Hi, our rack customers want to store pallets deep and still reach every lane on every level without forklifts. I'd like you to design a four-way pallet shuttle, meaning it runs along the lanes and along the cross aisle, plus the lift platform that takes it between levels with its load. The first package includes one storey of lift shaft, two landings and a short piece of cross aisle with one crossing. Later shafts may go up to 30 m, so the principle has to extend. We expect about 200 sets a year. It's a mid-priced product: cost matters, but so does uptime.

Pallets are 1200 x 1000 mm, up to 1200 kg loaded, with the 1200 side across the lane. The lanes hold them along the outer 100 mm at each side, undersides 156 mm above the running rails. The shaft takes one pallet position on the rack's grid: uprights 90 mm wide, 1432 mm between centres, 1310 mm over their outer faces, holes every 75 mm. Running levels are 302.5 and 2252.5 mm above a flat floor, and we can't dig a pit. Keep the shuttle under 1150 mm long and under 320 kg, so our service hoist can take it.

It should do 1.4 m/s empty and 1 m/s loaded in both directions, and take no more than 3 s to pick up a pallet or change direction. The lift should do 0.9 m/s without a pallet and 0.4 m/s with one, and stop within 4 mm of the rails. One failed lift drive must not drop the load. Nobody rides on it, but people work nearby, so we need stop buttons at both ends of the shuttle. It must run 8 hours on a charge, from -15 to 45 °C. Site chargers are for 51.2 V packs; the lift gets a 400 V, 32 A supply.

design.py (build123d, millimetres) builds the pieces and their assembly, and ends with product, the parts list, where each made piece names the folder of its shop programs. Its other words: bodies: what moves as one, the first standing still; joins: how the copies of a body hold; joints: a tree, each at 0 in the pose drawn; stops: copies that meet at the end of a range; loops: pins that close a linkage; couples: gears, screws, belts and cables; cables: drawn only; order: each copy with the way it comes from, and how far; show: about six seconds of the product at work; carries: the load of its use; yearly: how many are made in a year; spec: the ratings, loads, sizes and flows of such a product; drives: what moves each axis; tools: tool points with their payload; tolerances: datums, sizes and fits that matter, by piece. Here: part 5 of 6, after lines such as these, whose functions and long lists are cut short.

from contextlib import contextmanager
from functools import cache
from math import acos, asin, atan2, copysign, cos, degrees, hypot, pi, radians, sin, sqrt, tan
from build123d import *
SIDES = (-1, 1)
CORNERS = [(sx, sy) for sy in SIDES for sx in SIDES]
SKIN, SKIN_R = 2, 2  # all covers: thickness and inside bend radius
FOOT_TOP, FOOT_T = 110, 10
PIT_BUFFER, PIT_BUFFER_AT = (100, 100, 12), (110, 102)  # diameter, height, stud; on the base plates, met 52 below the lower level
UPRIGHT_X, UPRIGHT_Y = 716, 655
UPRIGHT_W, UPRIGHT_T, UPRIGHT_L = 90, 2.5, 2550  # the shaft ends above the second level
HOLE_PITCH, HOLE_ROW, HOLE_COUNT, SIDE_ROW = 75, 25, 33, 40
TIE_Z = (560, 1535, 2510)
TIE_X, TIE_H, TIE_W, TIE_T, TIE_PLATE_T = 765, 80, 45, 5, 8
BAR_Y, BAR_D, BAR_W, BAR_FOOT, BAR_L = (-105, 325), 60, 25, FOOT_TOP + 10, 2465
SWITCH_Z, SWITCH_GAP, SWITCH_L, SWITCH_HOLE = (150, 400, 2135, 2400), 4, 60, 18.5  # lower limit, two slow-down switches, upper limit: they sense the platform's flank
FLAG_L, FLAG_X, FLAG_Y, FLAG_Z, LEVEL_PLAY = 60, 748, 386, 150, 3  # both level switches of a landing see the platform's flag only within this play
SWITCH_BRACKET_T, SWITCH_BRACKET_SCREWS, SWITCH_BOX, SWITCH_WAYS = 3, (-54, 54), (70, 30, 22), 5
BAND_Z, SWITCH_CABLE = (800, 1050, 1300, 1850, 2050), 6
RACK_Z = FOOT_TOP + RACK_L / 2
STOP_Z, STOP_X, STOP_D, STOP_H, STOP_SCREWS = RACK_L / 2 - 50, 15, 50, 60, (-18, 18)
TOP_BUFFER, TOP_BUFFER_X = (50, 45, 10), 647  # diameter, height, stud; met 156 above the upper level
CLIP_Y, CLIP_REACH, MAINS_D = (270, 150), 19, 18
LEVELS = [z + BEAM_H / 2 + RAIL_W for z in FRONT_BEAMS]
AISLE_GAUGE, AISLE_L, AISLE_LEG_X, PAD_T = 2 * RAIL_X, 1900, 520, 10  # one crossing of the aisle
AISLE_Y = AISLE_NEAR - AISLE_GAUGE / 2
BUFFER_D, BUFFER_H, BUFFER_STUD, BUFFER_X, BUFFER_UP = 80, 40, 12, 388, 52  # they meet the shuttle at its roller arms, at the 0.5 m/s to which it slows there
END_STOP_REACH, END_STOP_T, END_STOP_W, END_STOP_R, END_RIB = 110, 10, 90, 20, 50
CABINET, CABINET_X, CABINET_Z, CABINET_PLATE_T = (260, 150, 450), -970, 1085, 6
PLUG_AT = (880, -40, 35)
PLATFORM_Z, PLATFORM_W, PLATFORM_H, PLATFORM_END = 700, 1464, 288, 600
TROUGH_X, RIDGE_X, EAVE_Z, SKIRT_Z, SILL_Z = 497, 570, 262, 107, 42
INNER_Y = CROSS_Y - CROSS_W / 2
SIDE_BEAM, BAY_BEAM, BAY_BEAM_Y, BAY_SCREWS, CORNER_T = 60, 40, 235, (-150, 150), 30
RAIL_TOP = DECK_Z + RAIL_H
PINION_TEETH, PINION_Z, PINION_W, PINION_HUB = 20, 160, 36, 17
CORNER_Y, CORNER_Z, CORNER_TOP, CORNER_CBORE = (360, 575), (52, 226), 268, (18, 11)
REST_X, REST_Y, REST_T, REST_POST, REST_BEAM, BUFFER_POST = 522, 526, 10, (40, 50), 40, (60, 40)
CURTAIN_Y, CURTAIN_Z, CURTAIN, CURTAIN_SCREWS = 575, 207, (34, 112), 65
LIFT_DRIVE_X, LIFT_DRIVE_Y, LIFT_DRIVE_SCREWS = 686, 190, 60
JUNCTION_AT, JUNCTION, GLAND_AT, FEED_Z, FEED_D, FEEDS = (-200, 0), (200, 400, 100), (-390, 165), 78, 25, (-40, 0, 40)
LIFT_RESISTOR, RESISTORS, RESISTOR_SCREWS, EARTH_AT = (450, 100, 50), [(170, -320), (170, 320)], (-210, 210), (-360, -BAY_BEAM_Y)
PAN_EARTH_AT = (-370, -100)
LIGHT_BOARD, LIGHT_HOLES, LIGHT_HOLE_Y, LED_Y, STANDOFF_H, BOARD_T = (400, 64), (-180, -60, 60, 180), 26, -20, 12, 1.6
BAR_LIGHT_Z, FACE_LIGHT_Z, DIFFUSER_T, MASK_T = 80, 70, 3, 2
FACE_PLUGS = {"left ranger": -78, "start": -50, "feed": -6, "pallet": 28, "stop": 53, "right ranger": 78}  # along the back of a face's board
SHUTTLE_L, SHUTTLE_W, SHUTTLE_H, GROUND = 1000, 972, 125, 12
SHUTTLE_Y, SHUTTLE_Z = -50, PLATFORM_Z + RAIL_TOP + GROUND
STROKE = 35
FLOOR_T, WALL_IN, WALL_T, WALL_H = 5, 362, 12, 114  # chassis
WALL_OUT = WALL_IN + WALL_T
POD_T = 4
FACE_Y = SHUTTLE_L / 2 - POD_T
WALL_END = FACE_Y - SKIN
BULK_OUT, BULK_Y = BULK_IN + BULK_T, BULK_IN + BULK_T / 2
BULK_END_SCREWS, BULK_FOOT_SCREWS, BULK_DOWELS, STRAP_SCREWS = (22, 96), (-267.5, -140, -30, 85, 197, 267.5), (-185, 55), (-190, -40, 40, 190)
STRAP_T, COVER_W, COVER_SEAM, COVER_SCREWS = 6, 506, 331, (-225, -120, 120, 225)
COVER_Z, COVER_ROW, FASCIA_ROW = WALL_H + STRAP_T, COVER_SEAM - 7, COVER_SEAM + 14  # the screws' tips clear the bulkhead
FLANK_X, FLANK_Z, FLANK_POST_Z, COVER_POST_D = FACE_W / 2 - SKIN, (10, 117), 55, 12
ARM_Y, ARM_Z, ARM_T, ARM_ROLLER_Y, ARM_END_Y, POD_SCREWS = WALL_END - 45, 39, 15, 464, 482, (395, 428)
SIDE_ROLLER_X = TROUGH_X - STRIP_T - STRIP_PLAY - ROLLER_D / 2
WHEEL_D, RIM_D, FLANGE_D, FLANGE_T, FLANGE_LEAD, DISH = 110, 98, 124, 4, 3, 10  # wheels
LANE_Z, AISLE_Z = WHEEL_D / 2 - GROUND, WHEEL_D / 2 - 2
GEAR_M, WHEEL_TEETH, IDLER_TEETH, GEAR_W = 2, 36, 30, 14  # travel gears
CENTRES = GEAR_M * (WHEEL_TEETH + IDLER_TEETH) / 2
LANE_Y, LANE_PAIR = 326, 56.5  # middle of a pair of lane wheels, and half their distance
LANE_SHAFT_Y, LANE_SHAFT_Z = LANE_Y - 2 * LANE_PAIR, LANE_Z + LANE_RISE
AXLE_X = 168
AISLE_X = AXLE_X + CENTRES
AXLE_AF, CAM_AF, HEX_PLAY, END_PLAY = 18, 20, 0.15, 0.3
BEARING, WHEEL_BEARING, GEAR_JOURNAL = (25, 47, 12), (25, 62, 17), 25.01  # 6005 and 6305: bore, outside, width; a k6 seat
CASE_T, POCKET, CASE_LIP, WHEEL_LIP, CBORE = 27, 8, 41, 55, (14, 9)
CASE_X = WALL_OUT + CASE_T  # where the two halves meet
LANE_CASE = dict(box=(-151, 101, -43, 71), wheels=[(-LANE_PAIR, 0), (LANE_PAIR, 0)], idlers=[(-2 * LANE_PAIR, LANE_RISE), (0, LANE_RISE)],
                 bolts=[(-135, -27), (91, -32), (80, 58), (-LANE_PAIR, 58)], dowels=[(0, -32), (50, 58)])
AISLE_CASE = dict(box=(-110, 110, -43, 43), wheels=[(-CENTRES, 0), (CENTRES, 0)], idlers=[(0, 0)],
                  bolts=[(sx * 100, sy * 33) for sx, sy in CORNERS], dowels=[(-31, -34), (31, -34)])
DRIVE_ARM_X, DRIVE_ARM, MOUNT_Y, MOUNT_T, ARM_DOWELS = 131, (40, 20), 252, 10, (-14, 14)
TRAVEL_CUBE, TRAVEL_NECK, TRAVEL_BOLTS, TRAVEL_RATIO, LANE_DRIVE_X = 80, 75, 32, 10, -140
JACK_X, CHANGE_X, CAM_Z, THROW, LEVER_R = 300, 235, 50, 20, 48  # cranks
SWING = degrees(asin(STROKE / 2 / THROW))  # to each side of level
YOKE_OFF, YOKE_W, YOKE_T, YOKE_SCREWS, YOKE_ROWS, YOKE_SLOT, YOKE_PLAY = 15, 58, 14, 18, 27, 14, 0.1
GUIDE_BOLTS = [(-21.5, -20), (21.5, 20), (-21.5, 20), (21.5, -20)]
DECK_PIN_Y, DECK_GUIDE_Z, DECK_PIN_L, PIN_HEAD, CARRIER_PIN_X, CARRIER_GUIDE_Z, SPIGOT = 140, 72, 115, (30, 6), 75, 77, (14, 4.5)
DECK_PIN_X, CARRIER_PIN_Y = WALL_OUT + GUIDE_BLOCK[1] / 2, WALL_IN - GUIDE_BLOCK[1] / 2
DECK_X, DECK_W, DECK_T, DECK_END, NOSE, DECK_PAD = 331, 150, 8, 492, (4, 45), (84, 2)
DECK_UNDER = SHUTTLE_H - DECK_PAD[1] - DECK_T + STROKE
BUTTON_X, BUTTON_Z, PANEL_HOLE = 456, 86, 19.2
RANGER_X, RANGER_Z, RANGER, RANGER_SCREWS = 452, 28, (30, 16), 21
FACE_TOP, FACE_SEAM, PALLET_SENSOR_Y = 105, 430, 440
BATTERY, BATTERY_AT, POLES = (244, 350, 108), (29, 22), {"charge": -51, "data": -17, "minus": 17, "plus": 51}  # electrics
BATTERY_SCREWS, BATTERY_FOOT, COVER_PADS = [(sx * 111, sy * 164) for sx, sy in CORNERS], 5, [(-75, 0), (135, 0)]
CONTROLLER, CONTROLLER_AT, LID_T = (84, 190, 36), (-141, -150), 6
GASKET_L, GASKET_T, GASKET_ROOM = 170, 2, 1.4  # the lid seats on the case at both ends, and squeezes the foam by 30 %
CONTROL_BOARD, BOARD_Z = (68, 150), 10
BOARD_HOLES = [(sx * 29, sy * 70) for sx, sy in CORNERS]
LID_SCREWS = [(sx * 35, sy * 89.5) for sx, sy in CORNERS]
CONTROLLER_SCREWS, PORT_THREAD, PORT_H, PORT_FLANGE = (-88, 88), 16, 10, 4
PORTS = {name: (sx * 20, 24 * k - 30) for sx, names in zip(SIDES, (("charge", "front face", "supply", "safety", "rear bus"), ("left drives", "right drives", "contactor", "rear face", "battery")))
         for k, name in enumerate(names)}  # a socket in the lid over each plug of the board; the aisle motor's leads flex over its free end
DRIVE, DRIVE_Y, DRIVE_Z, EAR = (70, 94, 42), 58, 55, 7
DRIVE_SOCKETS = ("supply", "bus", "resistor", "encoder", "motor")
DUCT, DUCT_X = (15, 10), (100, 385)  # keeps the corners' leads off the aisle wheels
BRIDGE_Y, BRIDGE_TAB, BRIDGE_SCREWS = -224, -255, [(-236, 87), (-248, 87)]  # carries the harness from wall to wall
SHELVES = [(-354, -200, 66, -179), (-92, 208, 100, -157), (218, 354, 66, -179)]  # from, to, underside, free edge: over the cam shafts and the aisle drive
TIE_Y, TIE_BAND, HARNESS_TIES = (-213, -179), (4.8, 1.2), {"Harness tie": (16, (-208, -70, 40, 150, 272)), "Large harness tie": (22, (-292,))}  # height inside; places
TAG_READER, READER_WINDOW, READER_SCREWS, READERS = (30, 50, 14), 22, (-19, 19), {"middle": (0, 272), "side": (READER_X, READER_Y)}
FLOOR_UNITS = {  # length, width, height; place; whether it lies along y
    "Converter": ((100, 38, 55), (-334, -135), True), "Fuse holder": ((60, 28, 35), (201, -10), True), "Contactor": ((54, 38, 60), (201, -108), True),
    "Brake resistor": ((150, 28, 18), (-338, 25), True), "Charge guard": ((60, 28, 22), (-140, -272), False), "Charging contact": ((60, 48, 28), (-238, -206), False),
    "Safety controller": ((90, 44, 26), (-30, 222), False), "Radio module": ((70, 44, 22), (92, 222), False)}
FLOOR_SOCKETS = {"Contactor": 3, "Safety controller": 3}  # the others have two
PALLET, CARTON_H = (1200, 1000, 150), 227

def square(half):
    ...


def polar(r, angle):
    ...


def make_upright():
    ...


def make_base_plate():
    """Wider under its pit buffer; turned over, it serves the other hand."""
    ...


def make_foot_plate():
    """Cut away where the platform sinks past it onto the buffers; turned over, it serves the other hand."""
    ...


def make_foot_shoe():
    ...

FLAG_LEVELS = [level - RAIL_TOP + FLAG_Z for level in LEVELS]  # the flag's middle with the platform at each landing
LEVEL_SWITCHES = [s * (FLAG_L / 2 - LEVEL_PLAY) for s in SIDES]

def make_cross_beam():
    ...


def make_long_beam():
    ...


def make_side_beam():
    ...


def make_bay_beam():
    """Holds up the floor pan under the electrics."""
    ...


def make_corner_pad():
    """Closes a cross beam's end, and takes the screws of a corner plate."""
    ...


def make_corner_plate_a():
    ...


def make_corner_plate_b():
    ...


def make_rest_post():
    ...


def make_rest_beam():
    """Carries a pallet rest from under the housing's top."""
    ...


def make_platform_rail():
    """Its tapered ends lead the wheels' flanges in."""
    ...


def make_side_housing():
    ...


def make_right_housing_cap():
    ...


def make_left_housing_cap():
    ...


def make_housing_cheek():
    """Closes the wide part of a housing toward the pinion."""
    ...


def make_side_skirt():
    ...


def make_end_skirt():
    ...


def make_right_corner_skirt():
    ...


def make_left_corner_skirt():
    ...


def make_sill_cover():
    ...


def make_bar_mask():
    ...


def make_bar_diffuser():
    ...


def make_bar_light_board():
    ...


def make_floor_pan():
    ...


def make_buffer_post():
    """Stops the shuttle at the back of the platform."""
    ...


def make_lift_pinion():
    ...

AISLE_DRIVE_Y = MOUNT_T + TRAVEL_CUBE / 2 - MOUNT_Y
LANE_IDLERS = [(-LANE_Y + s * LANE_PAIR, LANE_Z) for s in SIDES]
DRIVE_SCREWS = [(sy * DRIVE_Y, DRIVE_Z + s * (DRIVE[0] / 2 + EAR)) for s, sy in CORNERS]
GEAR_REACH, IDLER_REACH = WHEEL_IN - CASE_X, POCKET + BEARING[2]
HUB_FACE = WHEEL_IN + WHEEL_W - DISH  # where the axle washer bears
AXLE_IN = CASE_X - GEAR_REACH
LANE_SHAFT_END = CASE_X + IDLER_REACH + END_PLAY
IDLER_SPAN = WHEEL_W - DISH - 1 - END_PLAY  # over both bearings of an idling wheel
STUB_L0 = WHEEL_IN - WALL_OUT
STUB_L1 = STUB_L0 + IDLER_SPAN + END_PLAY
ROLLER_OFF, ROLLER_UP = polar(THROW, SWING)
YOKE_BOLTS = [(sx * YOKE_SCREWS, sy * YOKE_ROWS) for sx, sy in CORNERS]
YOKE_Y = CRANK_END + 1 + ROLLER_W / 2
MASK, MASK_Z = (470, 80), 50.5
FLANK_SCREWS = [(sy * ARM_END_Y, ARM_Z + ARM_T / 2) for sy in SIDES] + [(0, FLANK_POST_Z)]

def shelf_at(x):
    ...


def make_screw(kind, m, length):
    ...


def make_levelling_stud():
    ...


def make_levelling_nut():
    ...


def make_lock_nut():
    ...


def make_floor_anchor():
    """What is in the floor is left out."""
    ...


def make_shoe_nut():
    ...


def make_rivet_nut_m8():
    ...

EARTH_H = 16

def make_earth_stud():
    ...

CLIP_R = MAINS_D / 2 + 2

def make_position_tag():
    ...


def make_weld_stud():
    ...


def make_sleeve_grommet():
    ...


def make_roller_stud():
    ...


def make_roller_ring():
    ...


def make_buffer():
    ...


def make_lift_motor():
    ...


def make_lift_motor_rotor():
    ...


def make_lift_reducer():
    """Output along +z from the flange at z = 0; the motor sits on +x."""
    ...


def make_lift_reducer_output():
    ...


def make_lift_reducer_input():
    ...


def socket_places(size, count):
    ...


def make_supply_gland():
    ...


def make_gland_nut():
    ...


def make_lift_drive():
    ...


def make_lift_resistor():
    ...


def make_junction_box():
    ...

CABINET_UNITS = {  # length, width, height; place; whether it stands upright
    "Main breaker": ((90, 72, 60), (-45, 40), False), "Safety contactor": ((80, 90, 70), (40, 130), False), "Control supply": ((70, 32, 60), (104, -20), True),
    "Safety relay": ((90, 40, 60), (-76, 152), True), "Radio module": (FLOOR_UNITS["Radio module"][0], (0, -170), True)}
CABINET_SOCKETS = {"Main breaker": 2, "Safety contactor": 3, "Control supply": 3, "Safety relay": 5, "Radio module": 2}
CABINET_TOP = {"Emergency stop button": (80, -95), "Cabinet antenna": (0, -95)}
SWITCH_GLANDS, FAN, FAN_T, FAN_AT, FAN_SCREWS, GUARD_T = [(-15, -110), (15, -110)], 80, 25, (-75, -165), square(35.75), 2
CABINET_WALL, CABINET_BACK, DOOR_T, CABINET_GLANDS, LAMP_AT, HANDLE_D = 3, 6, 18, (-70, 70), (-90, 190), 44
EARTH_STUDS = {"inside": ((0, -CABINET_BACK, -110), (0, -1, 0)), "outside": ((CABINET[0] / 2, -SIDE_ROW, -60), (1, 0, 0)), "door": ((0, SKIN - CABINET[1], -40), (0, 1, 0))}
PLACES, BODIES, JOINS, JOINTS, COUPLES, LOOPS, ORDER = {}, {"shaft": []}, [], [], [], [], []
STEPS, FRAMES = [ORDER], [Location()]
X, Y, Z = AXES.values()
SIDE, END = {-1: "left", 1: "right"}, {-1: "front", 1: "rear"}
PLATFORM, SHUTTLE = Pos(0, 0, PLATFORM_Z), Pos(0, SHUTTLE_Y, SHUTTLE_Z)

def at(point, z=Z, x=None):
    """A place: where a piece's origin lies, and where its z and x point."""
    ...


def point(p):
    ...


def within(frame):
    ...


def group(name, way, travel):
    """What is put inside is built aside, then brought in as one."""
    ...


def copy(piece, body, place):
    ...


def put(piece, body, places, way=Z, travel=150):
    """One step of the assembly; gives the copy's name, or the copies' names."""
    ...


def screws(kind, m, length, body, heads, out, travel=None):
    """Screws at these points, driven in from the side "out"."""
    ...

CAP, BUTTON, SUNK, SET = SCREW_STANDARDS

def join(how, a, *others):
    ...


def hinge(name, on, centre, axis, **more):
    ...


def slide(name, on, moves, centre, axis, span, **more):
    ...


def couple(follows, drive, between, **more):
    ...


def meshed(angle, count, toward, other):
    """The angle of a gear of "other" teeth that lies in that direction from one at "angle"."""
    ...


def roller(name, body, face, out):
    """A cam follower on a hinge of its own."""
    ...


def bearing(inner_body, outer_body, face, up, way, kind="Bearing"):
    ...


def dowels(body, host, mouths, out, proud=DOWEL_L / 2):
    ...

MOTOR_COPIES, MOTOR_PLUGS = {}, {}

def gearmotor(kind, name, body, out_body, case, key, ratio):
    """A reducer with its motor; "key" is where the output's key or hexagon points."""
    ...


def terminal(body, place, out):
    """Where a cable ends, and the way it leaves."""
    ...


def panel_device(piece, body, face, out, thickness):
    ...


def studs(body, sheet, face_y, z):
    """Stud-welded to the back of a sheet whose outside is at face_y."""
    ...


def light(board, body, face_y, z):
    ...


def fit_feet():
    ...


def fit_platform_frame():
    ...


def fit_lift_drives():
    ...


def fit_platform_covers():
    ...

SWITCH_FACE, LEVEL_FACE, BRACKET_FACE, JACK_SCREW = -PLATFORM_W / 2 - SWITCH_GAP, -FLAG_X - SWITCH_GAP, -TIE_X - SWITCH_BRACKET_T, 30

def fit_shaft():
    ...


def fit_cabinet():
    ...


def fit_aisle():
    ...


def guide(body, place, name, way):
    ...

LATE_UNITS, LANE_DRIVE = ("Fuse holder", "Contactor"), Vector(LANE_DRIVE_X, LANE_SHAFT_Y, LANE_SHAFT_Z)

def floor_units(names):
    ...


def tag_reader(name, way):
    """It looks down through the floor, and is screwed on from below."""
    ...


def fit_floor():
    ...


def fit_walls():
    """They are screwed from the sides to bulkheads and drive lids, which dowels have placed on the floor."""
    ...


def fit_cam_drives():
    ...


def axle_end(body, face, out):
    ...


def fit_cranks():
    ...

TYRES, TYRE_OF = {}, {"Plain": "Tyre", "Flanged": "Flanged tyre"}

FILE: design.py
def wheel(hub, name, face, out, turn=None):
    """A hub with the tyre that is moulded on it."""
    place = at(face, out, turn)
    with group(f"wheel {sum(len(PLACES.get(kind, ())) for kind in TYRE_OF.values()) + 1}", out, 80):
        hub, TYRES[name] = put(hub, name, place), put(TYRE_OF[hub.split()[0]], name, place, -out, 60)
    join("overmould", TYRES[name], hub)
    return hub


def idler(hub, name, body, foot, out, axis):
    put("Idler stub", body, at(foot, out), out, 120)
    face = Vector(foot) + out * STUB_L0
    with group(name, out, 60):
        hub = wheel(hub, name, face, out)
        for w, way in ((0, -out), (IDLER_SPAN - BEARING[2], out)):
            join("press", hub, bearing(body, name, face + out * w, out, way)[1])
    put("Stub washer", body, at(Vector(foot) + out * STUB_L1, out), out, 30)
    screws(CAP, 12, 100, body, [Vector(foot) + out * (STUB_L1 + 3)], out)
    hinge(name, body, face, axis)


def gearbox(name, body, case, halves, middle, along, out, train):
    """A gearbox on its wall. train: (body, place, teeth) of each gear, from the cross shaft on. Gives where each gear lies and points."""
    axis, spot = along.cross(Z), lambda p: Vector(middle) + along * p[0] + Z * p[1]
    places = dict(zip(SIDES, (at(middle, axis, along), at(middle, -axis, -along))))
    outer, angle, gears = round(out.dot(axis)), 0, []
    with group(name, out, 120):
        half = put(halves[-outer], body, places[-outer])
        join("press", half, *put("Gearbox dowel", body, [at(spot(p) - out * (CASE_T + 10), out) for p in case["dowels"]], out, 70))  # they reach into the wall
        for k, (owner, p, count) in enumerate(train):
            if k:
                _, q, last = train[k - 1]
                angle = meshed(angle, last, degrees(atan2(p[1] - q[1], p[0] - q[0])), count)
            turn = along * polar(1, angle)[0] + Z * polar(1, angle)[1]
            piece, kind = ("Wheel gear", "Wheel bearing") if count == WHEEL_TEETH else ("Travel pinion", "Bearing")
            below = bearing(owner, body, spot(p) - out * POCKET, -out, out, kind)
            gear = put(piece, owner, at(spot(p), out, turn), out, 80)
            join("press", gear, below[0], bearing(owner, body, spot(p) + out * POCKET, out, out, kind)[0])
            gears.append((owner, spot(p), turn, gear, count))
            if k:
                hinge(owner, body, spot(p), axis)
        put(halves[outer], body, places[outer], out, 60)
        for owner, centre, turn, _, count in gears[1:]:
            if count == WHEEL_TEETH:
                put("Wheel axle", owner, at(centre + out * ((HUB_FACE + AXLE_IN) / 2 - CASE_X), out, turn), out, 110)
                axle_end(owner, centre - out * GEAR_REACH, -out)
    screws(CAP, 8, 55, body, [spot(p) + out * (CASE_T - CBORE[1]) for p in case["bolts"]], out)
    return gears


def drive_wheel(hub, gear, out, play=0):
    owner, centre, turn, _, _ = gear
    wheel(hub, owner, centre + out * GEAR_REACH, out, turn)
    axle_end(owner, centre + out * (HUB_FACE - CASE_X + play), out)


def mesh(follower, driver):
    couple(follower[0], driver[0], [follower[3], driver[3]], ratio=-driver[4] / follower[4])


def fit_aisle_gear():
    trains = {}
    for sy in SIDES:
        body, out, end = f"{END[sy]} carrier", Y * sy, END[sy]
        with group(body, out, 200):
            plate = put(f"{end.title()} carrier plate", body, Pos(0, sy * (WALL_IN + WALL_T / 2), 0))
            if sy < 0:
                join("weld", plate, arm := put("Drive arm", body, Pos(DRIVE_ARM_X, -MOUNT_Y, AISLE_Z), Y))
                dowels(body, arm, [(DRIVE_ARM_X + x, -MOUNT_Y, AISLE_Z) for x in ARM_DOWELS], Y, MOUNT_T - 1)
            for sx in SIDES:
                yoke = Vector(sx * CHANGE_X + YOKE_OFF, sy * WALL_IN, CAM_Z + ROLLER_UP)
                put("Carrier yoke", body, at(yoke, -out), -out, 50)
                screws(CAP, 8, 16, body, [yoke + Vector(u, -sy * (YOKE_T + 1 - CBORE[1]), v) for u, v in YOKE_BOLTS], -out)
                guide(body, Pos(sx * CARRIER_PIN_X, sy * CARRIER_PIN_Y, CARRIER_GUIDE_Z), f"{end} {SIDE[sx]} carrier guide", -out)
                screws(CAP, 8, 25, body, [(sx * CARRIER_PIN_X + u, sy * WALL_OUT, CARRIER_GUIDE_Z + v) for u, v in GUIDE_BOLTS], out)
            (first, second), (between,) = AISLE_CASE["wheels"], AISLE_CASE["idlers"]
            train = [("aisle", first, WHEEL_TEETH), (f"{end} aisle pinion", between, IDLER_TEETH), (f"{end} aisle wheel", second, WHEEL_TEETH)]
            trains[sy] = gears = gearbox(f"{end} gearbox", body, AISLE_CASE, dict.fromkeys(SIDES, "Aisle gearbox half"), (AISLE_X, sy * CASE_X, AISLE_Z), X, out, train)
            mesh(gears[1], gears[0])
            mesh(gears[2], gears[1])
            drive_wheel("Flanged drive hub", gears[2], out)
            for s, which in zip(SIDES, ("outer", "inner")):
                idler("Flanged idler hub", f"{end} {which} aisle idler", body, (-AISLE_X + s * CENTRES, sy * WALL_OUT, AISLE_Z), out, -Y)
        put("Carrier pin", "shuttle", [Pos(sx * CARRIER_PIN_X, sy * CARRIER_PIN_Y, FLOOR_T) for sx in SIDES])
        put("Top strap", "shuttle", Pos(0, 0, WALL_H) * Rot(0, 0, 90 - 90 * sy))
        screws(SUNK, 6, 16, "shuttle", [(x, sy * BULK_Y, COVER_Z) for x in STRAP_SCREWS], Z)
        slide(body, "shuttle", body, (0, sy * CARRIER_PIN_Y, CARRIER_GUIDE_Z), Z, [-STROKE, 0])
    body, centre = "front carrier", Vector(AXLE_X, AISLE_DRIVE_Y, AISLE_Z)
    put("Aisle drive mount", body, Pos(AXLE_X, -MOUNT_Y, AISLE_Z), [Y * 12, Z * 150])
    screws(SUNK, 8, 25, body, [(DRIVE_ARM_X, MOUNT_T - MOUNT_Y, AISLE_Z)], Y)
    with group("aisle drive", Z, 150):
        gearmotor("Travel", "aisle", body, "aisle", at(centre, Y, -X), X, TRAVEL_RATIO)
    put("Aisle axle", "aisle", at((AXLE_X, 0, AISLE_Z), -Y), -Y, SHUTTLE_L)
    screws(CAP, 6, 90, body, [centre + Vector(u, TRAVEL_CUBE / 2, v) for u, v in square(TRAVEL_BOLTS)], Y)  # once the axle has lined the reducer up
    for sy in SIDES:
        drive_wheel("Flanged drive hub", trains[sy][0], Y * sy, END_PLAY)
    hinge("aisle", body, (AXLE_X, -CASE_X, AISLE_Z), -Y)


def fit_lane_gear():
    body, trains = "shuttle", {}
    (first, second), (shaft, between) = LANE_CASE["wheels"], LANE_CASE["idlers"]
    for sx in SIDES:
        side = SIDE[sx]
        train = [("lane shaft", shaft, IDLER_TEETH), (f"{side} inner lane wheel", first, WHEEL_TEETH), (f"{side} lane pinion", between, IDLER_TEETH), (f"{side} outer lane wheel", second, WHEEL_TEETH)]
        trains[sx] = gears = gearbox(f"{side} gearbox", body, LANE_CASE, {-1: "Lane gearbox half A", 1: "Lane gearbox half B"}, (sx * CASE_X, LANE_Y, LANE_Z), Y, X * sx, train)
        mesh(*(gears[1::-1] if sx > 0 else gears[:2]))
        mesh(gears[2], gears[1])
        mesh(gears[3], gears[2])
    put("Lane cross shaft", "lane shaft", at((0, LANE_SHAFT_Y, LANE_SHAFT_Z), X), X, SHUTTLE_L)
    screws(CAP, 6, 90, body, [LANE_DRIVE + Vector(TRAVEL_CUBE / 2, u, v) for u, v in square(TRAVEL_BOLTS)], X)
    hinge("lane shaft", body, (0, LANE_SHAFT_Y, LANE_SHAFT_Z), X)
    for sx in SIDES:
        out, side = X * sx, SIDE[sx]
        axle_end("lane shaft", (sx * LANE_SHAFT_END, LANE_SHAFT_Y, LANE_SHAFT_Z), out)
        for gear, kind in zip(trains[sx][1::2], ("Plain", "Flanged")):
            drive_wheel(f"{kind} drive hub", gear, out)
        for (y, z), which, kind in zip(LANE_IDLERS[::-1], ("inner", "outer"), ("Plain", "Flanged")):
            idler(f"{kind} idler hub", name := f"{side} {which} lane idler", body, (sx * WALL_OUT, y, z), out, X)
            couple(name, "lane", [TYRES[name], f"Platform rail-{1 + (sx > 0)}"], friction=True)
        for sy in SIDES:
            roller(f"{END[sy]} {side} side roller", body, (sx * SIDE_ROLLER_X, sy * ARM_ROLLER_Y, ARM_Z + ARM_T), Z)
    couple("left inner lane wheel", "lane", [TYRES["left inner lane wheel"], "Platform rail-1"], friction=True)


def fit_electrics():
    body, top = "shuttle", CONTROLLER[2]
    floor_units(LATE_UNITS)
    with group("controller", Z, 150), within(Pos(*CONTROLLER_AT, FLOOR_T)):
        case = put("Controller case", body, Pos())
        put("Controller board", body, Pos(0, 0, BOARD_Z), Z, 50)
        screws(CAP, 3, 6, body, [(*p, BOARD_Z + BOARD_T) for p in BOARD_HOLES], Z)
        join("glue", case, put("Controller gasket", body, Pos(0, 0, top - GASKET_ROOM), Z, 30))
        with group("controller lid", Z, 30):
            put("Controller lid", body, Pos(0, 0, top))
            put("Controller socket", body, [Pos(*p, top) for p in PORTS.values()], -Z, 30)
        screws(BUTTON, 4, 12, body, [(*p, top + LID_T) for p in LID_SCREWS], Z)
    screws(SUNK, 6, 16, body, [(CONTROLLER_AT[0], CONTROLLER_AT[1] + y, 0) for y in CONTROLLER_SCREWS], -Z)
    for sx in SIDES:
        put("Servo drive", body, [at((sx * WALL_OUT, sy * DRIVE_Y, DRIVE_Z), X * sx, Z) for sy in SIDES], X * sx)
        screws(CAP, 4, 12, body, [(sx * (WALL_OUT + 3), y, z) for y, z in DRIVE_SCREWS], X * sx)
    tag_reader("side", X)
    bridge = put("Cable bridge", body, Pos())
    for sx in SIDES:
        screws(BUTTON, 5, 12, body, [(sx * (WALL_IN - SKIN), y, z) for y, z in BRIDGE_SCREWS], -X * sx)
    STEPS[-1].append({"put": (bands := [copy(name, body, Pos(x, 0, shelf_at(x)[2])) for name, (_, places) in HARNESS_TIES.items() for x in places]), "in_place": "tied"})
    for band in bands:
        join("tie", band, bridge)
    put("Battery", body, Pos(*BATTERY_AT, FLOOR_T))
    screws(CAP, 5, 10, body, [(BATTERY_AT[0] + x, BATTERY_AT[1] + y, FLOOR_T + BATTERY_FOOT) for x, y in BATTERY_SCREWS], Z)


ANTENNA_Y, ANTENNA_Z = WALL_END - MASK_T - DIFFUSER_T, 27  # in the rear window, under the light board


def fit_shuttle_covers():
    body = "shuttle"
    for sx in SIDES:
        with within(Rot(0, 0, 90 - 90 * sx)):
            with group(f"{SIDE[sx]} flank", X, 100):
                put("Flank cover", body, Pos())
                put("Aisle sensor", body, at((FLANK_X, 0, RANGER_Z), X), -X, 40)
                screws(BUTTON, 3, 8, body, [(FLANK_X + SKIN, s * RANGER_SCREWS, RANGER_Z) for s in SIDES], X)
            screws(BUTTON, 5, 12, body, [(FLANK_X + SKIN, y, z) for y, z in FLANK_SCREWS], X)
        with group(f"{SIDE[sx]} deck", Z, 150):
            deck = put(f"{SIDE[sx].title()} deck", "deck", Pos(0, 0, DECK_UNDER))
            join("weld", deck, put("Deck doubler", "deck", Pos(sx * (JACK_X + YOKE_OFF), 0, DECK_UNDER), -Z, 50),
                 *put("Deck nose", "deck", [Pos(sx * DECK_X, sy * (DECK_END - NOSE[0] / 2), DECK_UNDER) for sy in SIDES], -Z, 60))
            put("Deck pin", "deck", [Pos(sx * DECK_PIN_X, sy * DECK_PIN_Y, DECK_UNDER) for sy in SIDES], -Z, 60)
            screws(SUNK, 10, 25, "deck", [(sx * DECK_PIN_X, sy * DECK_PIN_Y, DECK_UNDER + DECK_T) for sy in SIDES], Z)
            join("glue", deck, put("Deck pad", "deck", Pos(sx * JACK_X, 0, DECK_UNDER + DECK_T), Z, 30))
        screws(SUNK, 8, 20, "deck", [(sx * JACK_X + YOKE_OFF + s * YOKE_SCREWS, sy * YOKE_Y, DECK_UNDER + DECK_T) for s, sy in CORNERS], Z)
    slide("deck", body, "deck", (0, 0, DECK_GUIDE_Z), Z, [-STROKE, 0])
    for sy in SIDES:
        with within(Rot(0, 0, 90 + 90 * sy)):
            front = -FACE_Y - POD_T
            with group(f"{END[sy]} face", -Y, 200):
                fascia = put("Fascia", body, Pos())
                studs(body, fascia, -FACE_Y, FACE_LIGHT_Z)
                mask = put("Light mask", body, at((0, -WALL_END, MASK_Z), -Y), Y, 40)
                join("glue", mask, fascia, diffuser := put("Face diffuser", body, at((0, MASK_T - WALL_END, MASK_Z), -Y), Y, 40))
                if sy > 0:
                    join("glue", diffuser, put("Antenna", body, at((0, -ANTENNA_Y, ANTENNA_Z), -Y), Y, 40))
                light("Face light board", body, -FACE_Y, FACE_LIGHT_Z)
                join("glue", fascia, *put("Cable duct", body, [Pos(sx * sum(DUCT_X) / 2, DUCT[0] / 2 - WALL_END, DUCT[1] / 2) for sx in SIDES], Y, 40))
                panel_device("Pallet sensor", body, (0, -PALLET_SENSOR_Y, COVER_Z + SKIN), Z, SKIN)
                for sx, device in zip(SIDES, ("Start button", "Emergency stop button")):
                    put(f"{SIDE[sx].title()} pod", body, at((0, -FACE_Y, 0), -Y), -Y, 30)
                    put("Ranging sensor", body, at((sx * RANGER_X, -WALL_END, RANGER_Z), -Y), Y, 40)
                    screws(SUNK, 3, 12, body, [(sx * RANGER_X + s * RANGER_SCREWS, front, RANGER_Z) for s in SIDES], -Y)
                    panel_device(device, body, (sx * BUTTON_X, front, BUTTON_Z), -Y, POD_T + SKIN)
            screws(SUNK, 5, 16, body, [(sx * x, front, ARM_Z + ARM_T / 2) for sx in SIDES for x in POD_SCREWS], -Y)
            screws(BUTTON, 4, 8, body, [(x, -FASCIA_ROW, COVER_Z + SKIN) for x in COVER_SCREWS], Z)
    with group("top cover", Z, 150):
        join("glue", put("Top cover", body, Pos(0, 0, COVER_Z)), *put("Cover pad", body, [Pos(*p, COVER_Z) for p in COVER_PADS], -Z, 30))
    screws(BUTTON, 4, 8, body, [(x, sy * COVER_ROW, COVER_Z + SKIN) for x in COVER_SCREWS for sy in SIDES], Z)


fit_feet()
with group("platform", Z, UPRIGHT_L), within(PLATFORM):
    fit_platform_frame()
    fit_lift_drives()
    fit_platform_covers()
fit_shaft()
fit_cabinet()
fit_aisle()
with group("shuttle", -Y, SHUTTLE_L + 300), within(SHUTTLE):
    for fit in (fit_floor, fit_cam_drives, fit_cranks, fit_walls, fit_aisle_gear, fit_lane_gear, fit_electrics, fit_shuttle_covers):
        fit()
PALLET_Z = SHUTTLE_Z + SHUTTLE_H + STROKE
put("Pallet", "load", Pos(0, 5, PALLET_Z), -Y, 1300)
join("rests", put("Cartons", "load", Pos(0, 5, PALLET_Z + PALLET[2]), -Y, 1300), "Pallet-1")

# ================================================================ Axes

DOWN = LEVELS[0] - PLATFORM_Z - RAIL_TOP
LIFT_RANGE = [FOOT_T + PIT_BUFFER[1] - PLATFORM_Z - SKIN, RACK_Z + STOP_Z - STOP_H / 2 - TOP_BUFFER[1] - PLATFORM_Z - CORNER_TOP]
TO_AISLE = AISLE_Y - SHUTTLE_Y
LANE_RANGE = [AISLE_Y - AISLE_GAUGE / 2 - END_STOP_REACH + BUFFER_H + SHUTTLE_L / 2 - SHUTTLE_Y, INNER_Y - BUFFER_H - SHUTTLE_L / 2 - SHUTTLE_Y]
slide("lift", "shaft", "platform", (0, 0, PLATFORM_Z + PINION_Z), Z, LIFT_RANGE)  # one storey of a shaft that may be 30 m high
slide("lane", "platform", "shuttle", (0, SHUTTLE_Y, PLATFORM_Z + RAIL_TOP), Y, LANE_RANGE, after={"lift": DOWN}, lifts_off=True)  # from the platform to the first crossing
with within(SHUTTLE):
    hinge("jack", "shuttle", (-JACK_X, 0, CAM_Z), Y, range=[0, 2 * SWING])
    hinge("wheel change", "shuttle", (CHANGE_X, 0, CAM_Z), Y, range=[0, 2 * SWING])
REST_GAP = PALLET_Z - PLATFORM_Z - PLATFORM_H - REST_T
slide("load", "deck", "load", (0, 0, PALLET_Z), Z, [0, STROKE - REST_GAP], lifts_off=True, holds_by="load")  # the pallet only lies on the decks, and stays on the rests when they sink
JOINTS.sort(key=lambda j: ["shaft", "platform", "shuttle"].index(j["on"]) if j["on"] in ("shaft", "platform", "shuttle") else 3)
CAM_TORQUE = 430  # N m: the reducer's 200 after the spur stage; its motor gives 465, and the loaded wheel change asks 385
ON_RESTS = SWING - degrees(asin((STROKE / 2 - REST_GAP) / THROW))
OFF_DECKS = ON_RESTS + degrees((STROKE - REST_GAP) / THROW)
WHEELS_ON_RAIL = SWING - degrees(asin((STROKE / 2 - (AISLE_Z - WHEEL_D / 2 + GROUND)) / THROW))


CABLES, BEND = [], 3.3  # a bend's radius, in diameters
RED, BLUE, GREY, GREEN, AMBER, JET, EARTH = (f"{colour} rubber" for colour in ("red", "blue", "grey", "green", "orange", "black", "yellow"))


def cable(d, finish, start, end, leads, *corners, free=None):
    """From one terminal to another: straight out of each by its lead, and round the corners between. free: a moving terminal from which it hangs to its start."""
    route = [start[1], start[1] + start[2] * leads[0], *(Vector(point(c)) for c in corners), end[1] + end[2] * leads[1], end[1]]
    ways = [(b - a).normalized() for a, b in zip(route, route[1:])]
    stops = [(start[0], route[0], ways[0])]
    for corner, before, after in zip(route[1:], ways, ways[1:]):
        back = BEND * d * tan(radians(before.get_angle(after)) / 2)
        stops += [(end[0], corner - before * back, before), (end[0], corner + after * back, after)]
    stops = [stop for stop, last in zip(stops, [None, *stops]) if not last or (stop[1] - last[1]).length > 1 < (stop[1] - end[1]).length] + [(end[0], end[1], ways[-1])]
    CABLES.append({"d": d, "finish": finish, "through": [[body, [round(v, 1) for v in p], [round(v, 3) for v in way]] for body, p, way in [free] * bool(free) + stops]})


def socket(name, k, side=0):
    """A socket on top of a unit on the shuttle's floor."""
    size, place, along_y = FLOOR_UNITS[name]
    u = socket_places(size, FLOOR_SOCKETS.get(name, 2))[k]
    return terminal("shuttle", (place[0] + (side if along_y else u), place[1] + (u if along_y else side), FLOOR_T + size[2]), Z)


def drive(sx, sy, use, side=0):
    height = DRIVE_Z + socket_places(DRIVE, len(DRIVE_SOCKETS))[DRIVE_SOCKETS.index(use)]
    return terminal("shuttle", (sx * (WALL_OUT + DRIVE[2]), sy * DRIVE_Y + side, height), X * sx)


def pole(name, side=0):
    return terminal("shuttle", (BATTERY_AT[0] + POLES[name] + side, BATTERY_AT[1] + 15 - BATTERY[1] / 2, FLOOR_T + BATTERY[2] - 24), Z)


def port(name, z=CONTROLLER[2] + LID_T + PORT_H, out=Z):
    return terminal("shuttle", (CONTROLLER_AT[0] + PORTS[name][0], CONTROLLER_AT[1] + PORTS[name][1], FLOOR_T + z), out)


def face_plug(name):
    return terminal("shuttle", (FACE_PLUGS[name], STANDOFF_H + BOARD_T - FACE_Y, FACE_LIGHT_Z), Y)


def rear_plug(name):
    with within(Rot(0, 0, 180)):
        return face_plug(name)


def button(sx, depth):
    return terminal("shuttle", (sx * BUTTON_X, depth - FACE_Y - POD_T, BUTTON_Z), Y)


def ranger(sx):
    return terminal("shuttle", (sx * (RANGER_X - RANGER_SCREWS - 5), 11 - WALL_END, RANGER_Z - 5), -X * sx)


def aisle_sensor(sx):
    return terminal("shuttle", (sx * (FLANK_X - 10), RANGER_SCREWS + 5, RANGER_Z), Y)


def reader(name, side):
    x, y = READERS[name]
    return terminal("shuttle", (x + side * TAG_READER[0] / 2, y, FLOOR_T + TAG_READER[2] / 2), X * side)


def junction(sx, y):
    return terminal("platform", (JUNCTION_AT[0] + sx * JUNCTION[0] / 2, y, 50), X * sx)


def lift_drive(sx, sy, k):
    return terminal("platform", (sx * (LIFT_DRIVE_X - 18), sy * (LIFT_DRIVE_Y + 40 * k - 60), SKIN + 188), Z)


def curtain(sx, sy):
    return terminal("platform", (sx * (TROUGH_X + SKIN + 24), sy * CURTAIN_Y, CURTAIN_Z - 50), X * sx)


def bar_plug(sy):
    return terminal("platform", (0, sy * (PLATFORM_END - STANDOFF_H - BOARD_T), BAR_LIGHT_Z), -Y * sy)

def cabinet_socket(name, k, side=0):
    size, (x, z), upright = CABINET_UNITS[name]
    u = socket_places(size, CABINET_SOCKETS[name])[k]
    return terminal("shaft", (x + (side if upright else u), -CABINET_BACK - size[2], z + (u if upright else side)), -Y)


def cabinet_terminal(name, side):
    size, (x, z), _ = CABINET_UNITS[name]
    return terminal("shaft", (x, -CABINET_BACK - size[2] / 2, z + side * size[1] / 2), Z * side)


def cabinet_top(name, depth):
    return terminal("shaft", (*CABINET_TOP[name], CABINET[2] / 2 - depth), -Z)


def relay(k, row):
    return cabinet_socket("Safety relay", k, row * 9)


def shaft_switch(face, y, z):
    return terminal("shaft", (face - SWITCH_L, y, z), -X)


def switch_box(landing, k):
    """Its sockets count from the middle one, the trunk's."""
    return terminal("shaft", (BRACKET_FACE - SWITCH_BOX[2], BAR_Y[1], FLAG_LEVELS[landing] + socket_places(SWITCH_BOX, SWITCH_WAYS)[k + SWITCH_WAYS // 2]), -X)


def cabinet_earth(name):
    foot, out = map(Vector, EARTH_STUDS[name])
    return terminal("shaft", foot + out * EARTH_H, out)


# Shuttle. 51.2 V from the battery, through the 50 A fuse and both poles of the contactor, to four drives of 40 A, all in single cores of 10 mm2;
#   one axis runs at a time, 100 A at its peak for a second or two. The 10 A fuse feeds the converter, ahead of the contactor.
#   Its 24 V, fused with 1.5 A on the controller, run the logic, sensors, lights and radio.
#   Left drives: jack (front) and aisle (rear); right drives: wheel change (front) and lane (rear). Each makes the 24 V for its own brake,
#   and has a motor cable of three cores (6 mm2 for travel, 4 mm2 for the cams) and one for encoder and brake. The left front one's chopper brakes into the resistor.
#   The charging contact takes 40 A through the charge guard, whose diode keeps it dead off the charger, to the battery's protection.
#   The bus cables carry CAN, 24 V and the safe lines, and run on to the aisle sensors and the side reader; the safety controller passes the bus on to the radio and the middle reader.
#   The face boards pass on start buttons, rangers and pallet sensors to the controller's inputs.
#   The safety controller sends two differently pulsed channels through the two contacts of both stop buttons, so that a short to 24 V or between them is a stop.
#   It feeds the contactor's coil, reads its mirror contact back, and gives two-channel safe torque off to jack, wheel change and aisle drive, and another pair to the lane drive.
#   The safe outputs of the radio and the readers are wired to it, past the microcontroller. From the tag before the shaft on, and aboard, the lane drive has torque only while the
#   lift's release is on; without it, or without the link, its brake is on. There the safety controller also holds it to 500 mm/s. Back to the lift it reports, safely, that it stands on a tag with the lane drive locked.
#   The harness is tied to the cable bridge, and lies in a duct, clips and conduits elsewhere.
# Platform. 400 V, 3 x 32 A from the mains (6 mm2), through breaker and safety contactor in the cabinet, and the hanging cable, to the junction box;
#   from its 16 A breakers to four drives of 10 A, whose shared DC link brakes into two resistors in parallel. They watch the absolute encoders for skew.
#   24 V, 10 A from the junction box: brakes, light bars and light curtains. Its safety relay joins the curtains to the cabinet's safety pairs in the hanging cable,
#   and gives each drive, in a cable of its own, two-channel safe torque off (which drops the brake) and the demand for safely limited speed.
# Cabinet. 24 V, 1.25 A from the control supply: fan, lamp, radio and safety relay. Each of the eight shaft switches has two inputs of its own, through its landing's box and trunk.
#   Stop button or limit switch: the relay drops the contactor and, as a second way, the drives' torque. It restarts only after the mirror contact has closed.
#   Slow-down switches, 238 before each landing: 250 mm/s at most. The lower limit trips 8 to 12 under the level; 80 ms and the brakes take 29 more of the 40 left to the buffers.
#   Level switches: the shuttle gets its release only while both of a landing see the flag, within 3 of the level, and the drives' torque is off.
#   The drives get it back only after the release is withdrawn and the shuttle has reported itself locked.
#   Earth: from the mains cable to the cabinet's stud, and on to its door, the shaft, and through the hanging cable to drives, motors and the studs of the platform's frame and pan.
#   The lift's own controller and its data lines, which run in the same cables, are left out
POLE_PITCH = 7.5
with within(SHUTTLE):
    ANTENNA_PLUG = terminal("shuttle", (15, ANTENNA_Y - 1, ANTENNA_Z), -Y)
    AISLE_LEADS = [terminal("shuttle", (SHELVES[0][1] + 4, y, z), -X) for y, z in ((-197, 74), (-207, 72))]  # tied from here on; toward the motor they bend with the wheel change
    cable(10, AMBER, AISLE_LEADS[0], drive(-1, 1, "motor"), (2, 33), (-251, -199, 78), (-367, -199, 80), (-450, -166, 68), free=MOTOR_PLUGS["aisle"][1])
    cable(10, AMBER, MOTOR_PLUGS["lane"][1], drive(1, 1, "motor"), (67, 34), (-145, -185, 106), (202, -185, 114), (277, -185, 74), (374, -188, 75), (447, -159, 69))
    cable(9, AMBER, MOTOR_PLUGS["jack"][1], drive(-1, -1, "motor"), (24, 39), (-286, -187, 85), (-383, -184, 85), (-425, -167, 106))
    cable(9, AMBER, MOTOR_PLUGS["wheel change"][0], drive(1, -1, "motor"), (7, 46), (323, -184, 83), (405, -186, 90))
    cable(7, RED, pole("plus"), socket("Fuse holder", 1), (27, 29), (111, -171, 116), (153, -135, 115))
    cable(7, RED, socket("Fuse holder", 0, 4), socket("Contactor", 2, 5), (8, 69))
    cable(7, JET, pole("minus", 4), socket("Contactor", 2, -5), (27, 18), (100, -159, 108), (132, -157, 108))
    cable(7, RED, socket("Contactor", 0, 1.5 * POLE_PITCH), drive(1, -1, "supply", -12), (31, 30), (263, -192, 72), (374, -203, 72), (421, -166, 26))
    cable(7, JET, socket("Contactor", 0, POLE_PITCH / 2), drive(1, -1, "supply", -4), (28, 32), (259, -205, 77), (374, -207, 78), (416, -175, 62))
    cable(7, RED, socket("Contactor", 0, -1.5 * POLE_PITCH), drive(-1, -1, "supply", -12), (41, 33), (202, -195, 106), (-86, -197, 108), (-187, -188, 77), (-377, -195, 71), (-412, -170, 48))
    cable(7, JET, socket("Contactor", 0, -POLE_PITCH / 2), drive(-1, -1, "supply", -4), (26, 23), (264, -209, 110), (-86, -204, 108), (-189, -209, 78), (-411, -202, 92), (-441, -123, 60))
    cable(7, RED, socket("Charging contact", 0, 5), socket("Charge guard", 0), (20, 18), (-196, -220, 62))
    cable(7, RED, socket("Charge guard", 1), pole("charge"), (13, 15), (-136, -245, 58), (-158, -203, 106), (-130, -176, 97), (-40, -158, 118))
    cable(7, JET, socket("Charging contact", 1, 5), pole("minus", -4), (18, 34), (-165, -176, 68), (-73, -162, 86), (-17, -153, 99))
    cable(6, GREEN, AISLE_LEADS[1], drive(-1, 1, "encoder"), (3, 22), (-388, -208, 84), (-420, -164, 82), free=MOTOR_PLUGS["aisle"][0])
    cable(6, GREEN, MOTOR_PLUGS["lane"][0], drive(1, 1, "encoder"), (97, 20), (-117, -199, 115), (207, -201, 110), (269, -199, 80), (399, -204, 91), (442, -120, 66))
    cable(6, GREEN, MOTOR_PLUGS["jack"][0], drive(-1, -1, "encoder"), (10, 25), (-263, -195, 86), (-389, -193, 87), (-419, -159, 75))
    cable(6, GREEN, MOTOR_PLUGS["wheel change"][1], drive(1, -1, "encoder"), (9, 27), (329, -193, 83), (403, -190, 82))
    cable(6, GREY, port("rear face"), rear_plug("feed"), (20, 3), (-114, -83, 77), (-111, 46, 13), (-108, 170, 10), (-69, 230, 35), (-47, 252, 37), (-3, 296, 41), (-1, 378, 42))
    cable(6, GREY, port("front face"), face_plug("feed"), (27, 3), (-187, -175, 74), (-203, -188, 46), (-172, -293, 42), (-68, -293, 42), (-29, -285, 42), (-2, -290, 42), (0, -380, 42))
    cable(6, GREY, port("safety"), socket("Safety controller", 0, 8), (36, 34), (-160, -43, 52), (-144, -8, 36), (-123, 38, 15), (-116, 172, 15), (-85, 205, 45))
    cable(6, GREY, port("right drives"), drive(1, -1, "bus", -6), (58, 27), (-103, -189, 115), (192, -195, 114), (270, -193, 80), (368, -198, 77), (405, -184, 58))
    cable(5, GREY, port("left drives"), drive(-1, -1, "bus", -6), (17, 21), (-265, -184, 74), (-369, -189, 74), (-411, -171, 65))
    cable(5, RED, socket("Brake resistor", 0), drive(-1, -1, "resistor"), (9, 20), (-357, -50, 72), (-357, -151, 72), (-338, -196, 81), (-406, -176, 75), (-421, -139, 64))
    cable(5, GREY, port("battery"), pole("data"), (27, 17), (-93, -136, 101), (-62, -163, 107))
    cable(5, BLUE, socket("Converter", 1), port("supply"), (16, 15), (-302, -182, 79), (-203, -183, 80))
    cable(5, GREY, port("rear bus"), socket("Safety controller", 0, -8), (18, 16), (-143, -68, 73), (-124, -37, 43), (-117, 39, 17), (-108, 172, 16), (-78, 201, 48))
    cable(4, GREY, port("contactor"), socket("Contactor", 1), (7, 28), (-115, -159, 87), (-99, -209, 98), (-90, -211, 109), (230, -209, 117))
    cable(4, GREY, port("charge"), socket("Charging contact", 1, -6), (22, 8), (-188, -194, 63))
    cable(4, GREY, socket("Safety controller", 2, -8), socket("Radio module", 0, -6), (14, 14))
    cable(4, AMBER, socket("Safety controller", 2, 8), socket("Radio module", 0, 6), (14, 14))
    cable(4, GREY, socket("Safety controller", 1), reader("middle", -1), (12, 12), (-32, 241, 45))
    cable(4, GREY, drive(1, 1, "bus", 13), reader("side", 1), (18, 10))
    cable(3, JET, socket("Contactor", 2, -12), socket("Converter", 0, 5), (45, 17), (150, -190, 106), (-100, -193, 112), (-185, -193, 83), (-299, -186, 78))
    cable(3, RED, socket("Fuse holder", 0, -6), socket("Converter", 0, -5), (40, 11), (218, -199, 117), (-92, -210, 113), (-182, -197, 83), (-300, -189, 79))
    cable(2.5, JET, socket("Radio module", 1, 6), ANTENNA_PLUG, (8, 1), (1, 299, 45), (4, 397, 41))
    for sx in SIDES:
        cable(7, RED, drive(sx, -1, "supply", 4), drive(sx, 1, "supply", 4), (34, 34))
        cable(7, JET, drive(sx, -1, "supply", 12), drive(sx, 1, "supply", -4), (24, 24))
        cable(5, GREY, drive(sx, -1, "bus", 6), drive(sx, 1, "bus", -6), (20, 20))
        cable(4, GREY, drive(sx, 1, "bus", 6), aisle_sensor(sx), (14, 30), (sx * 450, 88, 34))
    for name in PORTS:
        cable(4, GREY, port(name, CONTROLLER[2] - PORT_FLANGE, -Z), port(name, BOARD_Z + BOARD_T), (5, 5))
    for turn in (0, 180):
        with within(Rot(0, 0, turn)):
            for sx, use, depth in ((-1, "start", 32), (1, "stop", 36)):
                cable(4, GREY, face_plug(use), button(sx, depth), (16, 15), (sx * 101, -483, 4), (sx * 387, -483, 5), (sx * 410, -468, 33), (sx * 413, -465, 60), (sx * 428, depth - 485, 84))
                cable(4, GREY, face_plug(f"{SIDE[sx]} ranger"), ranger(sx), (15, 3), (sx * 81, -473, 24), (sx * 95, -487, 4), (sx * 383, -487, 6))
            cable(4, GREY, face_plug("pallet"), terminal("shuttle", (0, -PALLET_SENSOR_Y, COVER_Z + SKIN - 30), -Z), (6, 11))

with within(PLATFORM):
    for sx, sy in CORNERS:
        lead, plugs = 40 if sx < 0 else 400, MOTOR_PLUGS[f"{END[sy]} {SIDE[sx]} pinion"][::-sx * sy]
        here = lambda *corners: [(sx * x, sy * y, z) for x, y, z in corners]
        cable(12, JET, junction(sx, sy * 40), lift_drive(sx, sy, 0), (lead, 42), *here((410, 40, FEED_Z), (700, 38, FEED_Z), (690, 40, 232)))
        cable(10, AMBER, plugs[0], lift_drive(sx, sy, 1), (36, 62), *here((645, 50, 252)))
        cable(6, GREEN, plugs[1], lift_drive(sx, sy, 2), (22, 71), *here((629, 84, 260)))
        cable(5, GREY, junction(sx, sy * 20), lift_drive(sx, sy, 3), (32 if sx < 0 else 400, 34), *here((410, 4, 71), (716, 4, 71), (716, 20, 222), (716, 215, 222)))
        cable(4, GREY, junction(sx, sy * 5), curtain(sx, sy), (lead, 36), *here((410, 5, FEED_Z), (492, 5, FEED_Z), (492, 70, 55), (492, 470, 55), (559, 514, 80), (559, 514, 157)))
    for sy in SIDES:
        cable(4, GREY, terminal("platform", (JUNCTION_AT[0] + 60, sy * JUNCTION[1] / 2, 50), Y * sy), bar_plug(sy), (175, 110))
    HANGER = terminal("platform", (*GLAND_AT, -34), -Z)
    cable(MAINS_D, JET, terminal("platform", (*GLAND_AT, -34), Z), terminal("platform", (JUNCTION_AT[0] - JUNCTION[0] / 2, GLAND_AT[1], 75), -X), (109, 20))
    for sy, (x, y) in zip(SIDES, RESISTORS):
        cable(9, AMBER, junction(1, sy * 160), terminal("platform", (x - 180, y, SKIN + LIFT_RESISTOR[2]), Z), (40, 33), (-10, sy * 200, 86))
    cable(5, EARTH, junction(-1, -150), terminal("platform", (*EARTH_AT, SKIN + BAY_BEAM + EARTH_H), Z), (30, 20), (-352, -190, 78))
    cable(5, EARTH, junction(-1, PAN_EARTH_AT[1]), terminal("platform", (*PAN_EARTH_AT, 16), Z), (30, 34))

with within(Pos(CABINET_X, UPRIGHT_Y, CABINET_Z)):
    INLET, OUTLET = (terminal("shaft", (x, 10 - CABINET[1] / 2, -CABINET[2] / 2 - 34), -Z) for x in CABINET_GLANDS)
    for (body, mouth, _), name in zip((INLET, OUTLET), CABINET_UNITS):
        cable(MAINS_D, JET, (body, mouth, Z), cabinet_terminal(name, -1), (100, 60))
        cable(5, EARTH, (body, mouth + Z * 50, Z), cabinet_earth("inside"), (45, 40))
    cable(5, EARTH, cabinet_earth("inside"), cabinet_earth("door"), (30, 30), (-20, -75, -20))
    cable(5, EARTH, cabinet_earth("outside"), terminal("shaft", (-UPRIGHT_X - UPRIGHT_W / 2 - 8 - CABINET_X, -SIDE_ROW, 0), -X), (24, 24))
    cable(10, JET, cabinet_terminal("Main breaker", 1), cabinet_terminal("Safety contactor", 1), (134, 35))
    cable(6, JET, cabinet_socket("Main breaker", 1), cabinet_socket("Control supply", 0), (22, 22))
    cable(4, BLUE, cabinet_socket("Control supply", 2), relay(0, 1), (17, 14))
    cable(3, BLUE, cabinet_socket("Control supply", 1), terminal("shaft", (CABINET_WALL + FAN_T - CABINET[0] / 2, FAN_AT[0], FAN_AT[1] + 10), X), (11, 5))
    cable(5, GREY, relay(1, 1), cabinet_socket("Radio module", 1), (21, 15))
    cable(4, GREY, relay(2, 1), cabinet_socket("Safety contactor", 0), (14, 16))  # coil
    cable(4, GREY, relay(3, 1), cabinet_socket("Safety contactor", 1), (14, 15))  # mirror contact
    cable(4, GREY, relay(4, 1), cabinet_top("Emergency stop button", 36), (14, 15))
    cable(3, GREY, relay(4, -1), terminal("shaft", (30 - CABINET[0] / 2, *LAMP_AT), X), (22, 14))
    cable(6, AMBER, (OUTLET[0], OUTLET[1] + Z * 50, Z), relay(2, -1), (45, 52), (60, -112, -115))  # the hanging cable's safety pairs
    cable(2.5, JET, cabinet_socket("Radio module", 0), cabinet_top("Cabinet antenna", 20), (13, 170))
    TRUNKS = [(relay(k, -1), [point(p) for p in (inside, (*gland, -170), (*gland, -330))]) for k, (gland, inside) in enumerate(zip(SWITCH_GLANDS, ((-66, -93, 27), (-42, -98, -15))))]

BAR_EDGE = (BAR_W / 2 - TIE_X, BAR_Y[1] + (BAR_D + SWITCH_CABLE) / 2)  # where the ties hold the upper trunk
TRUNK_WAYS = [((-825, 490, 535), (-790, 450, 528), (-790, 390, 528), (-855, 350, 528)),  # in the lowest side tie
              ((-800, 400, 680), (*BAR_EDGE, 740), (*BAR_EDGE, 2090), (-855, BAR_EDGE[1], 2150))]
for landing, ((start, cabinet_way), way) in enumerate(zip(TRUNKS, TRUNK_WAYS)):
    cable(SWITCH_CABLE, GREY, start, switch_box(landing, 0), (20, 65), *cabinet_way, *way)
    for side, flank, level in zip(SIDES, SWITCH_Z[2 * landing:], LEVEL_SWITCHES):
        cable(4, GREY, switch_box(landing, 2 * side), shaft_switch(SWITCH_FACE, BAR_Y[1], flank), (26, 20))
        cable(4, GREY, switch_box(landing, side), shaft_switch(LEVEL_FACE, FLAG_Y, FLAG_LEVELS[landing] + level), (42, 20))
cable(MAINS_D, JET, terminal("shaft", PLUG_AT, -X), INLET, (150, 770), (430, -260, 9), (150, -340, 9), (-130, 0, 9), (-690, 60, 9), (-1000, 330, 9))
HANG_X, CLIP_TOP = CLIP_R - TIE_X, TIE_Z[1] + 30
CABLES.append({"d": MAINS_D, "finish": JET, "through": [[body, list(p), list(way)] for body, p, way in (  # up to the middle tie, then the loop that hangs under the platform
    OUTLET, ("shaft", (-860, 400, 690), (0.2, -1, 0)), ("shaft", (-800, CLIP_Y[0], 740), (0.6, -0.2, 0.8)), ("shaft", (HANG_X, CLIP_Y[0], 900), Z), ("shaft", (HANG_X, CLIP_Y[0], CLIP_TOP), Z),
    ("shaft", (HANG_X, sum(CLIP_Y) / 2, CLIP_TOP + 60), -Y), ("shaft", (HANG_X, CLIP_Y[1], CLIP_TOP), -Z), ("shaft", (HANG_X, CLIP_Y[1], 140), -Z), ("shaft", (-670, 160, 60), X), (*HANGER[:2], Z))]})


if __name__ == "__main__":
    assembly = Compound(children=[
        *[place * make_base_plate() for place in PLACES["Base plate"]],  # Base plate
        *[place * make_floor_anchor() for place in PLACES["Floor anchor"]],  # Floor anchor
        *[place * make_levelling_stud() for place in PLACES["Levelling stud"]],  # Levelling stud
        *[place * make_lock_nut() for place in PLACES["Lock nut"]],  # Lock nut
        *[place * make_levelling_nut() for place in PLACES["Levelling nut"]],  # Levelling nut
        *[place * make_foot_plate() for place in PLACES["Foot plate"]],  # Foot plate
        *[place * make_foot_shoe() for place in PLACES["Foot shoe"]],  # Foot shoe
        *[place * make_upright() for place in PLACES["Upright"]],  # Upright
        *[place * make_shoe_nut() for place in PLACES["Shoe nut"]],  # Shoe nut
        *[place * make_screw(CAP, 10, 20) for place in PLACES["Cap screw M10x20"]],  # Cap screw M10x20
        *[place * make_buffer() for place in PLACES["Buffer"]],  # Buffer
        *[place * make_cross_beam() for place in PLACES["Cross beam"]],  # Cross beam
        *[place * make_long_beam() for place in PLACES["Long beam"]],  # Long beam
        *[place * make_bay_beam() for place in PLACES["Bay beam"]],  # Bay beam
        *[place * make_earth_stud() for place in PLACES["Earth stud"]],  # Earth stud
        *[place * make_buffer_post() for place in PLACES["Buffer post"]],  # Buffer post
        *[place * make_side_beam() for place in PLACES["Side beam"]],  # Side beam
        *[place * make_corner_pad() for place in PLACES["Corner pad"]],  # Corner pad
        *[place * make_rest_post() for place in PLACES["Rest post"]],  # Rest post
        *[place * make_rivet_nut_m8() for place in PLACES["Rivet nut M8"]],  # Rivet nut M8
        *[place * make_lift_reducer() for place in PLACES["Lift reducer"]],  # Lift reducer
        *[place * make_lift_reducer_output() for place in PLACES["Lift reducer output"]],  # Lift reducer output
        *[place * make_lift_reducer_input() for place in PLACES["Lift reducer input"]],  # Lift reducer input
        *[place * make_lift_motor() for place in PLACES["Lift motor"]],  # Lift motor
        *[place * make_lift_motor_rotor() for place in PLACES["Lift motor rotor"]],  # Lift motor rotor
        *[place * make_screw(CAP, 8, 25) for place in PLACES["Cap screw M8x25"]],  # Cap screw M8x25
        *[place * make_screw(CAP, 5, 12) for place in PLACES["Cap screw M5x12"]],  # Cap screw M5x12
        *[place * make_lift_pinion() for place in PLACES["Lift pinion"]],  # Lift pinion
        *[place * make_screw(SET, 6, 10) for place in PLACES["Set screw M6x10"]],  # Set screw M6x10
        *[place * make_corner_plate_a() for place in PLACES["Corner plate A"]],  # Corner plate A
        *[place * make_screw(CAP, 10, 35) for place in PLACES["Cap screw M10x35"]],  # Cap screw M10x35
        *[place * make_roller_stud() for place in PLACES["Roller stud"]],  # Roller stud
        *[place * make_roller_ring() for place in PLACES["Roller ring"]],  # Roller ring
        *[place * make_screw(CAP, 12, 45) for place in PLACES["Cap screw M12x45"]],  # Cap screw M12x45
        *[place * make_corner_plate_b() for place in PLACES["Corner plate B"]],  # Corner plate B
        *[place * make_sleeve_grommet() for place in PLACES["Sleeve grommet"]],  # Sleeve grommet
        *[place * make_floor_pan() for place in PLACES["Floor pan"]],  # Floor pan
        *[place * make_junction_box() for place in PLACES["Junction box"]],  # Junction box
        *[place * make_lift_resistor() for place in PLACES["Lift resistor"]],  # Lift resistor
        *[place * make_screw(BUTTON, 5, 12) for place in PLACES["Button screw M5x12"]],  # Button screw M5x12
        *[place * make_supply_gland() for place in PLACES["Supply gland"]],  # Supply gland
        *[place * make_gland_nut() for place in PLACES["Gland nut"]],  # Gland nut
        *[place * make_screw(BUTTON, 4, 8) for place in PLACES["Button screw M4x8"]],  # Button screw M4x8
        *[place * make_sill_cover() for place in PLACES["Sill cover"]],  # Sill cover
        *[place * make_weld_stud() for place in PLACES["Weld stud"]],  # Weld stud
        *[place * make_bar_mask() for place in PLACES["Bar mask"]],  # Bar mask
        *[place * make_bar_diffuser() for place in PLACES["Bar diffuser"]],  # Bar diffuser
        *[place * make_position_tag() for place in PLACES["Position tag"]],  # Position tag
        *[place * make_bar_light_board() for place in PLACES["Bar light board"]],  # Bar light board
        *[place * make_screw(CAP, 3, 6) for place in PLACES["Cap screw M3x6"]],  # Cap screw M3x6
        *[place * make_end_skirt() for place in PLACES["End skirt"]],  # End skirt
        *[place * make_left_corner_skirt() for place in PLACES["Left corner skirt"]],  # Left corner skirt
        *[place * make_right_corner_skirt() for place in PLACES["Right corner skirt"]],  # Right corner skirt
        *[place * make_platform_rail() for place in PLACES["Platform rail"]],  # Platform rail
        *[place * make_screw(SUNK, 8, 40) for place in PLACES["Countersunk screw M8x40"]],  # Countersunk screw M8x40
        *[place * make_side_skirt() for place in PLACES["Side skirt"]],  # Side skirt
        *[place * make_lift_drive() for place in PLACES["Lift drive"]],  # Lift drive
        *[place * make_rest_beam() for place in PLACES["Rest beam"]],  # Rest beam
        *[place * make_side_housing() for place in PLACES["Side housing"]],  # Side housing
        *[place * make_housing_cheek() for place in PLACES["Housing cheek"]],  # Housing cheek
        *[place * make_right_housing_cap() for place in PLACES["Right housing cap"]],  # Right housing cap
        *[place * make_left_housing_cap() for place in PLACES["Left housing cap"]],  # Left housing cap
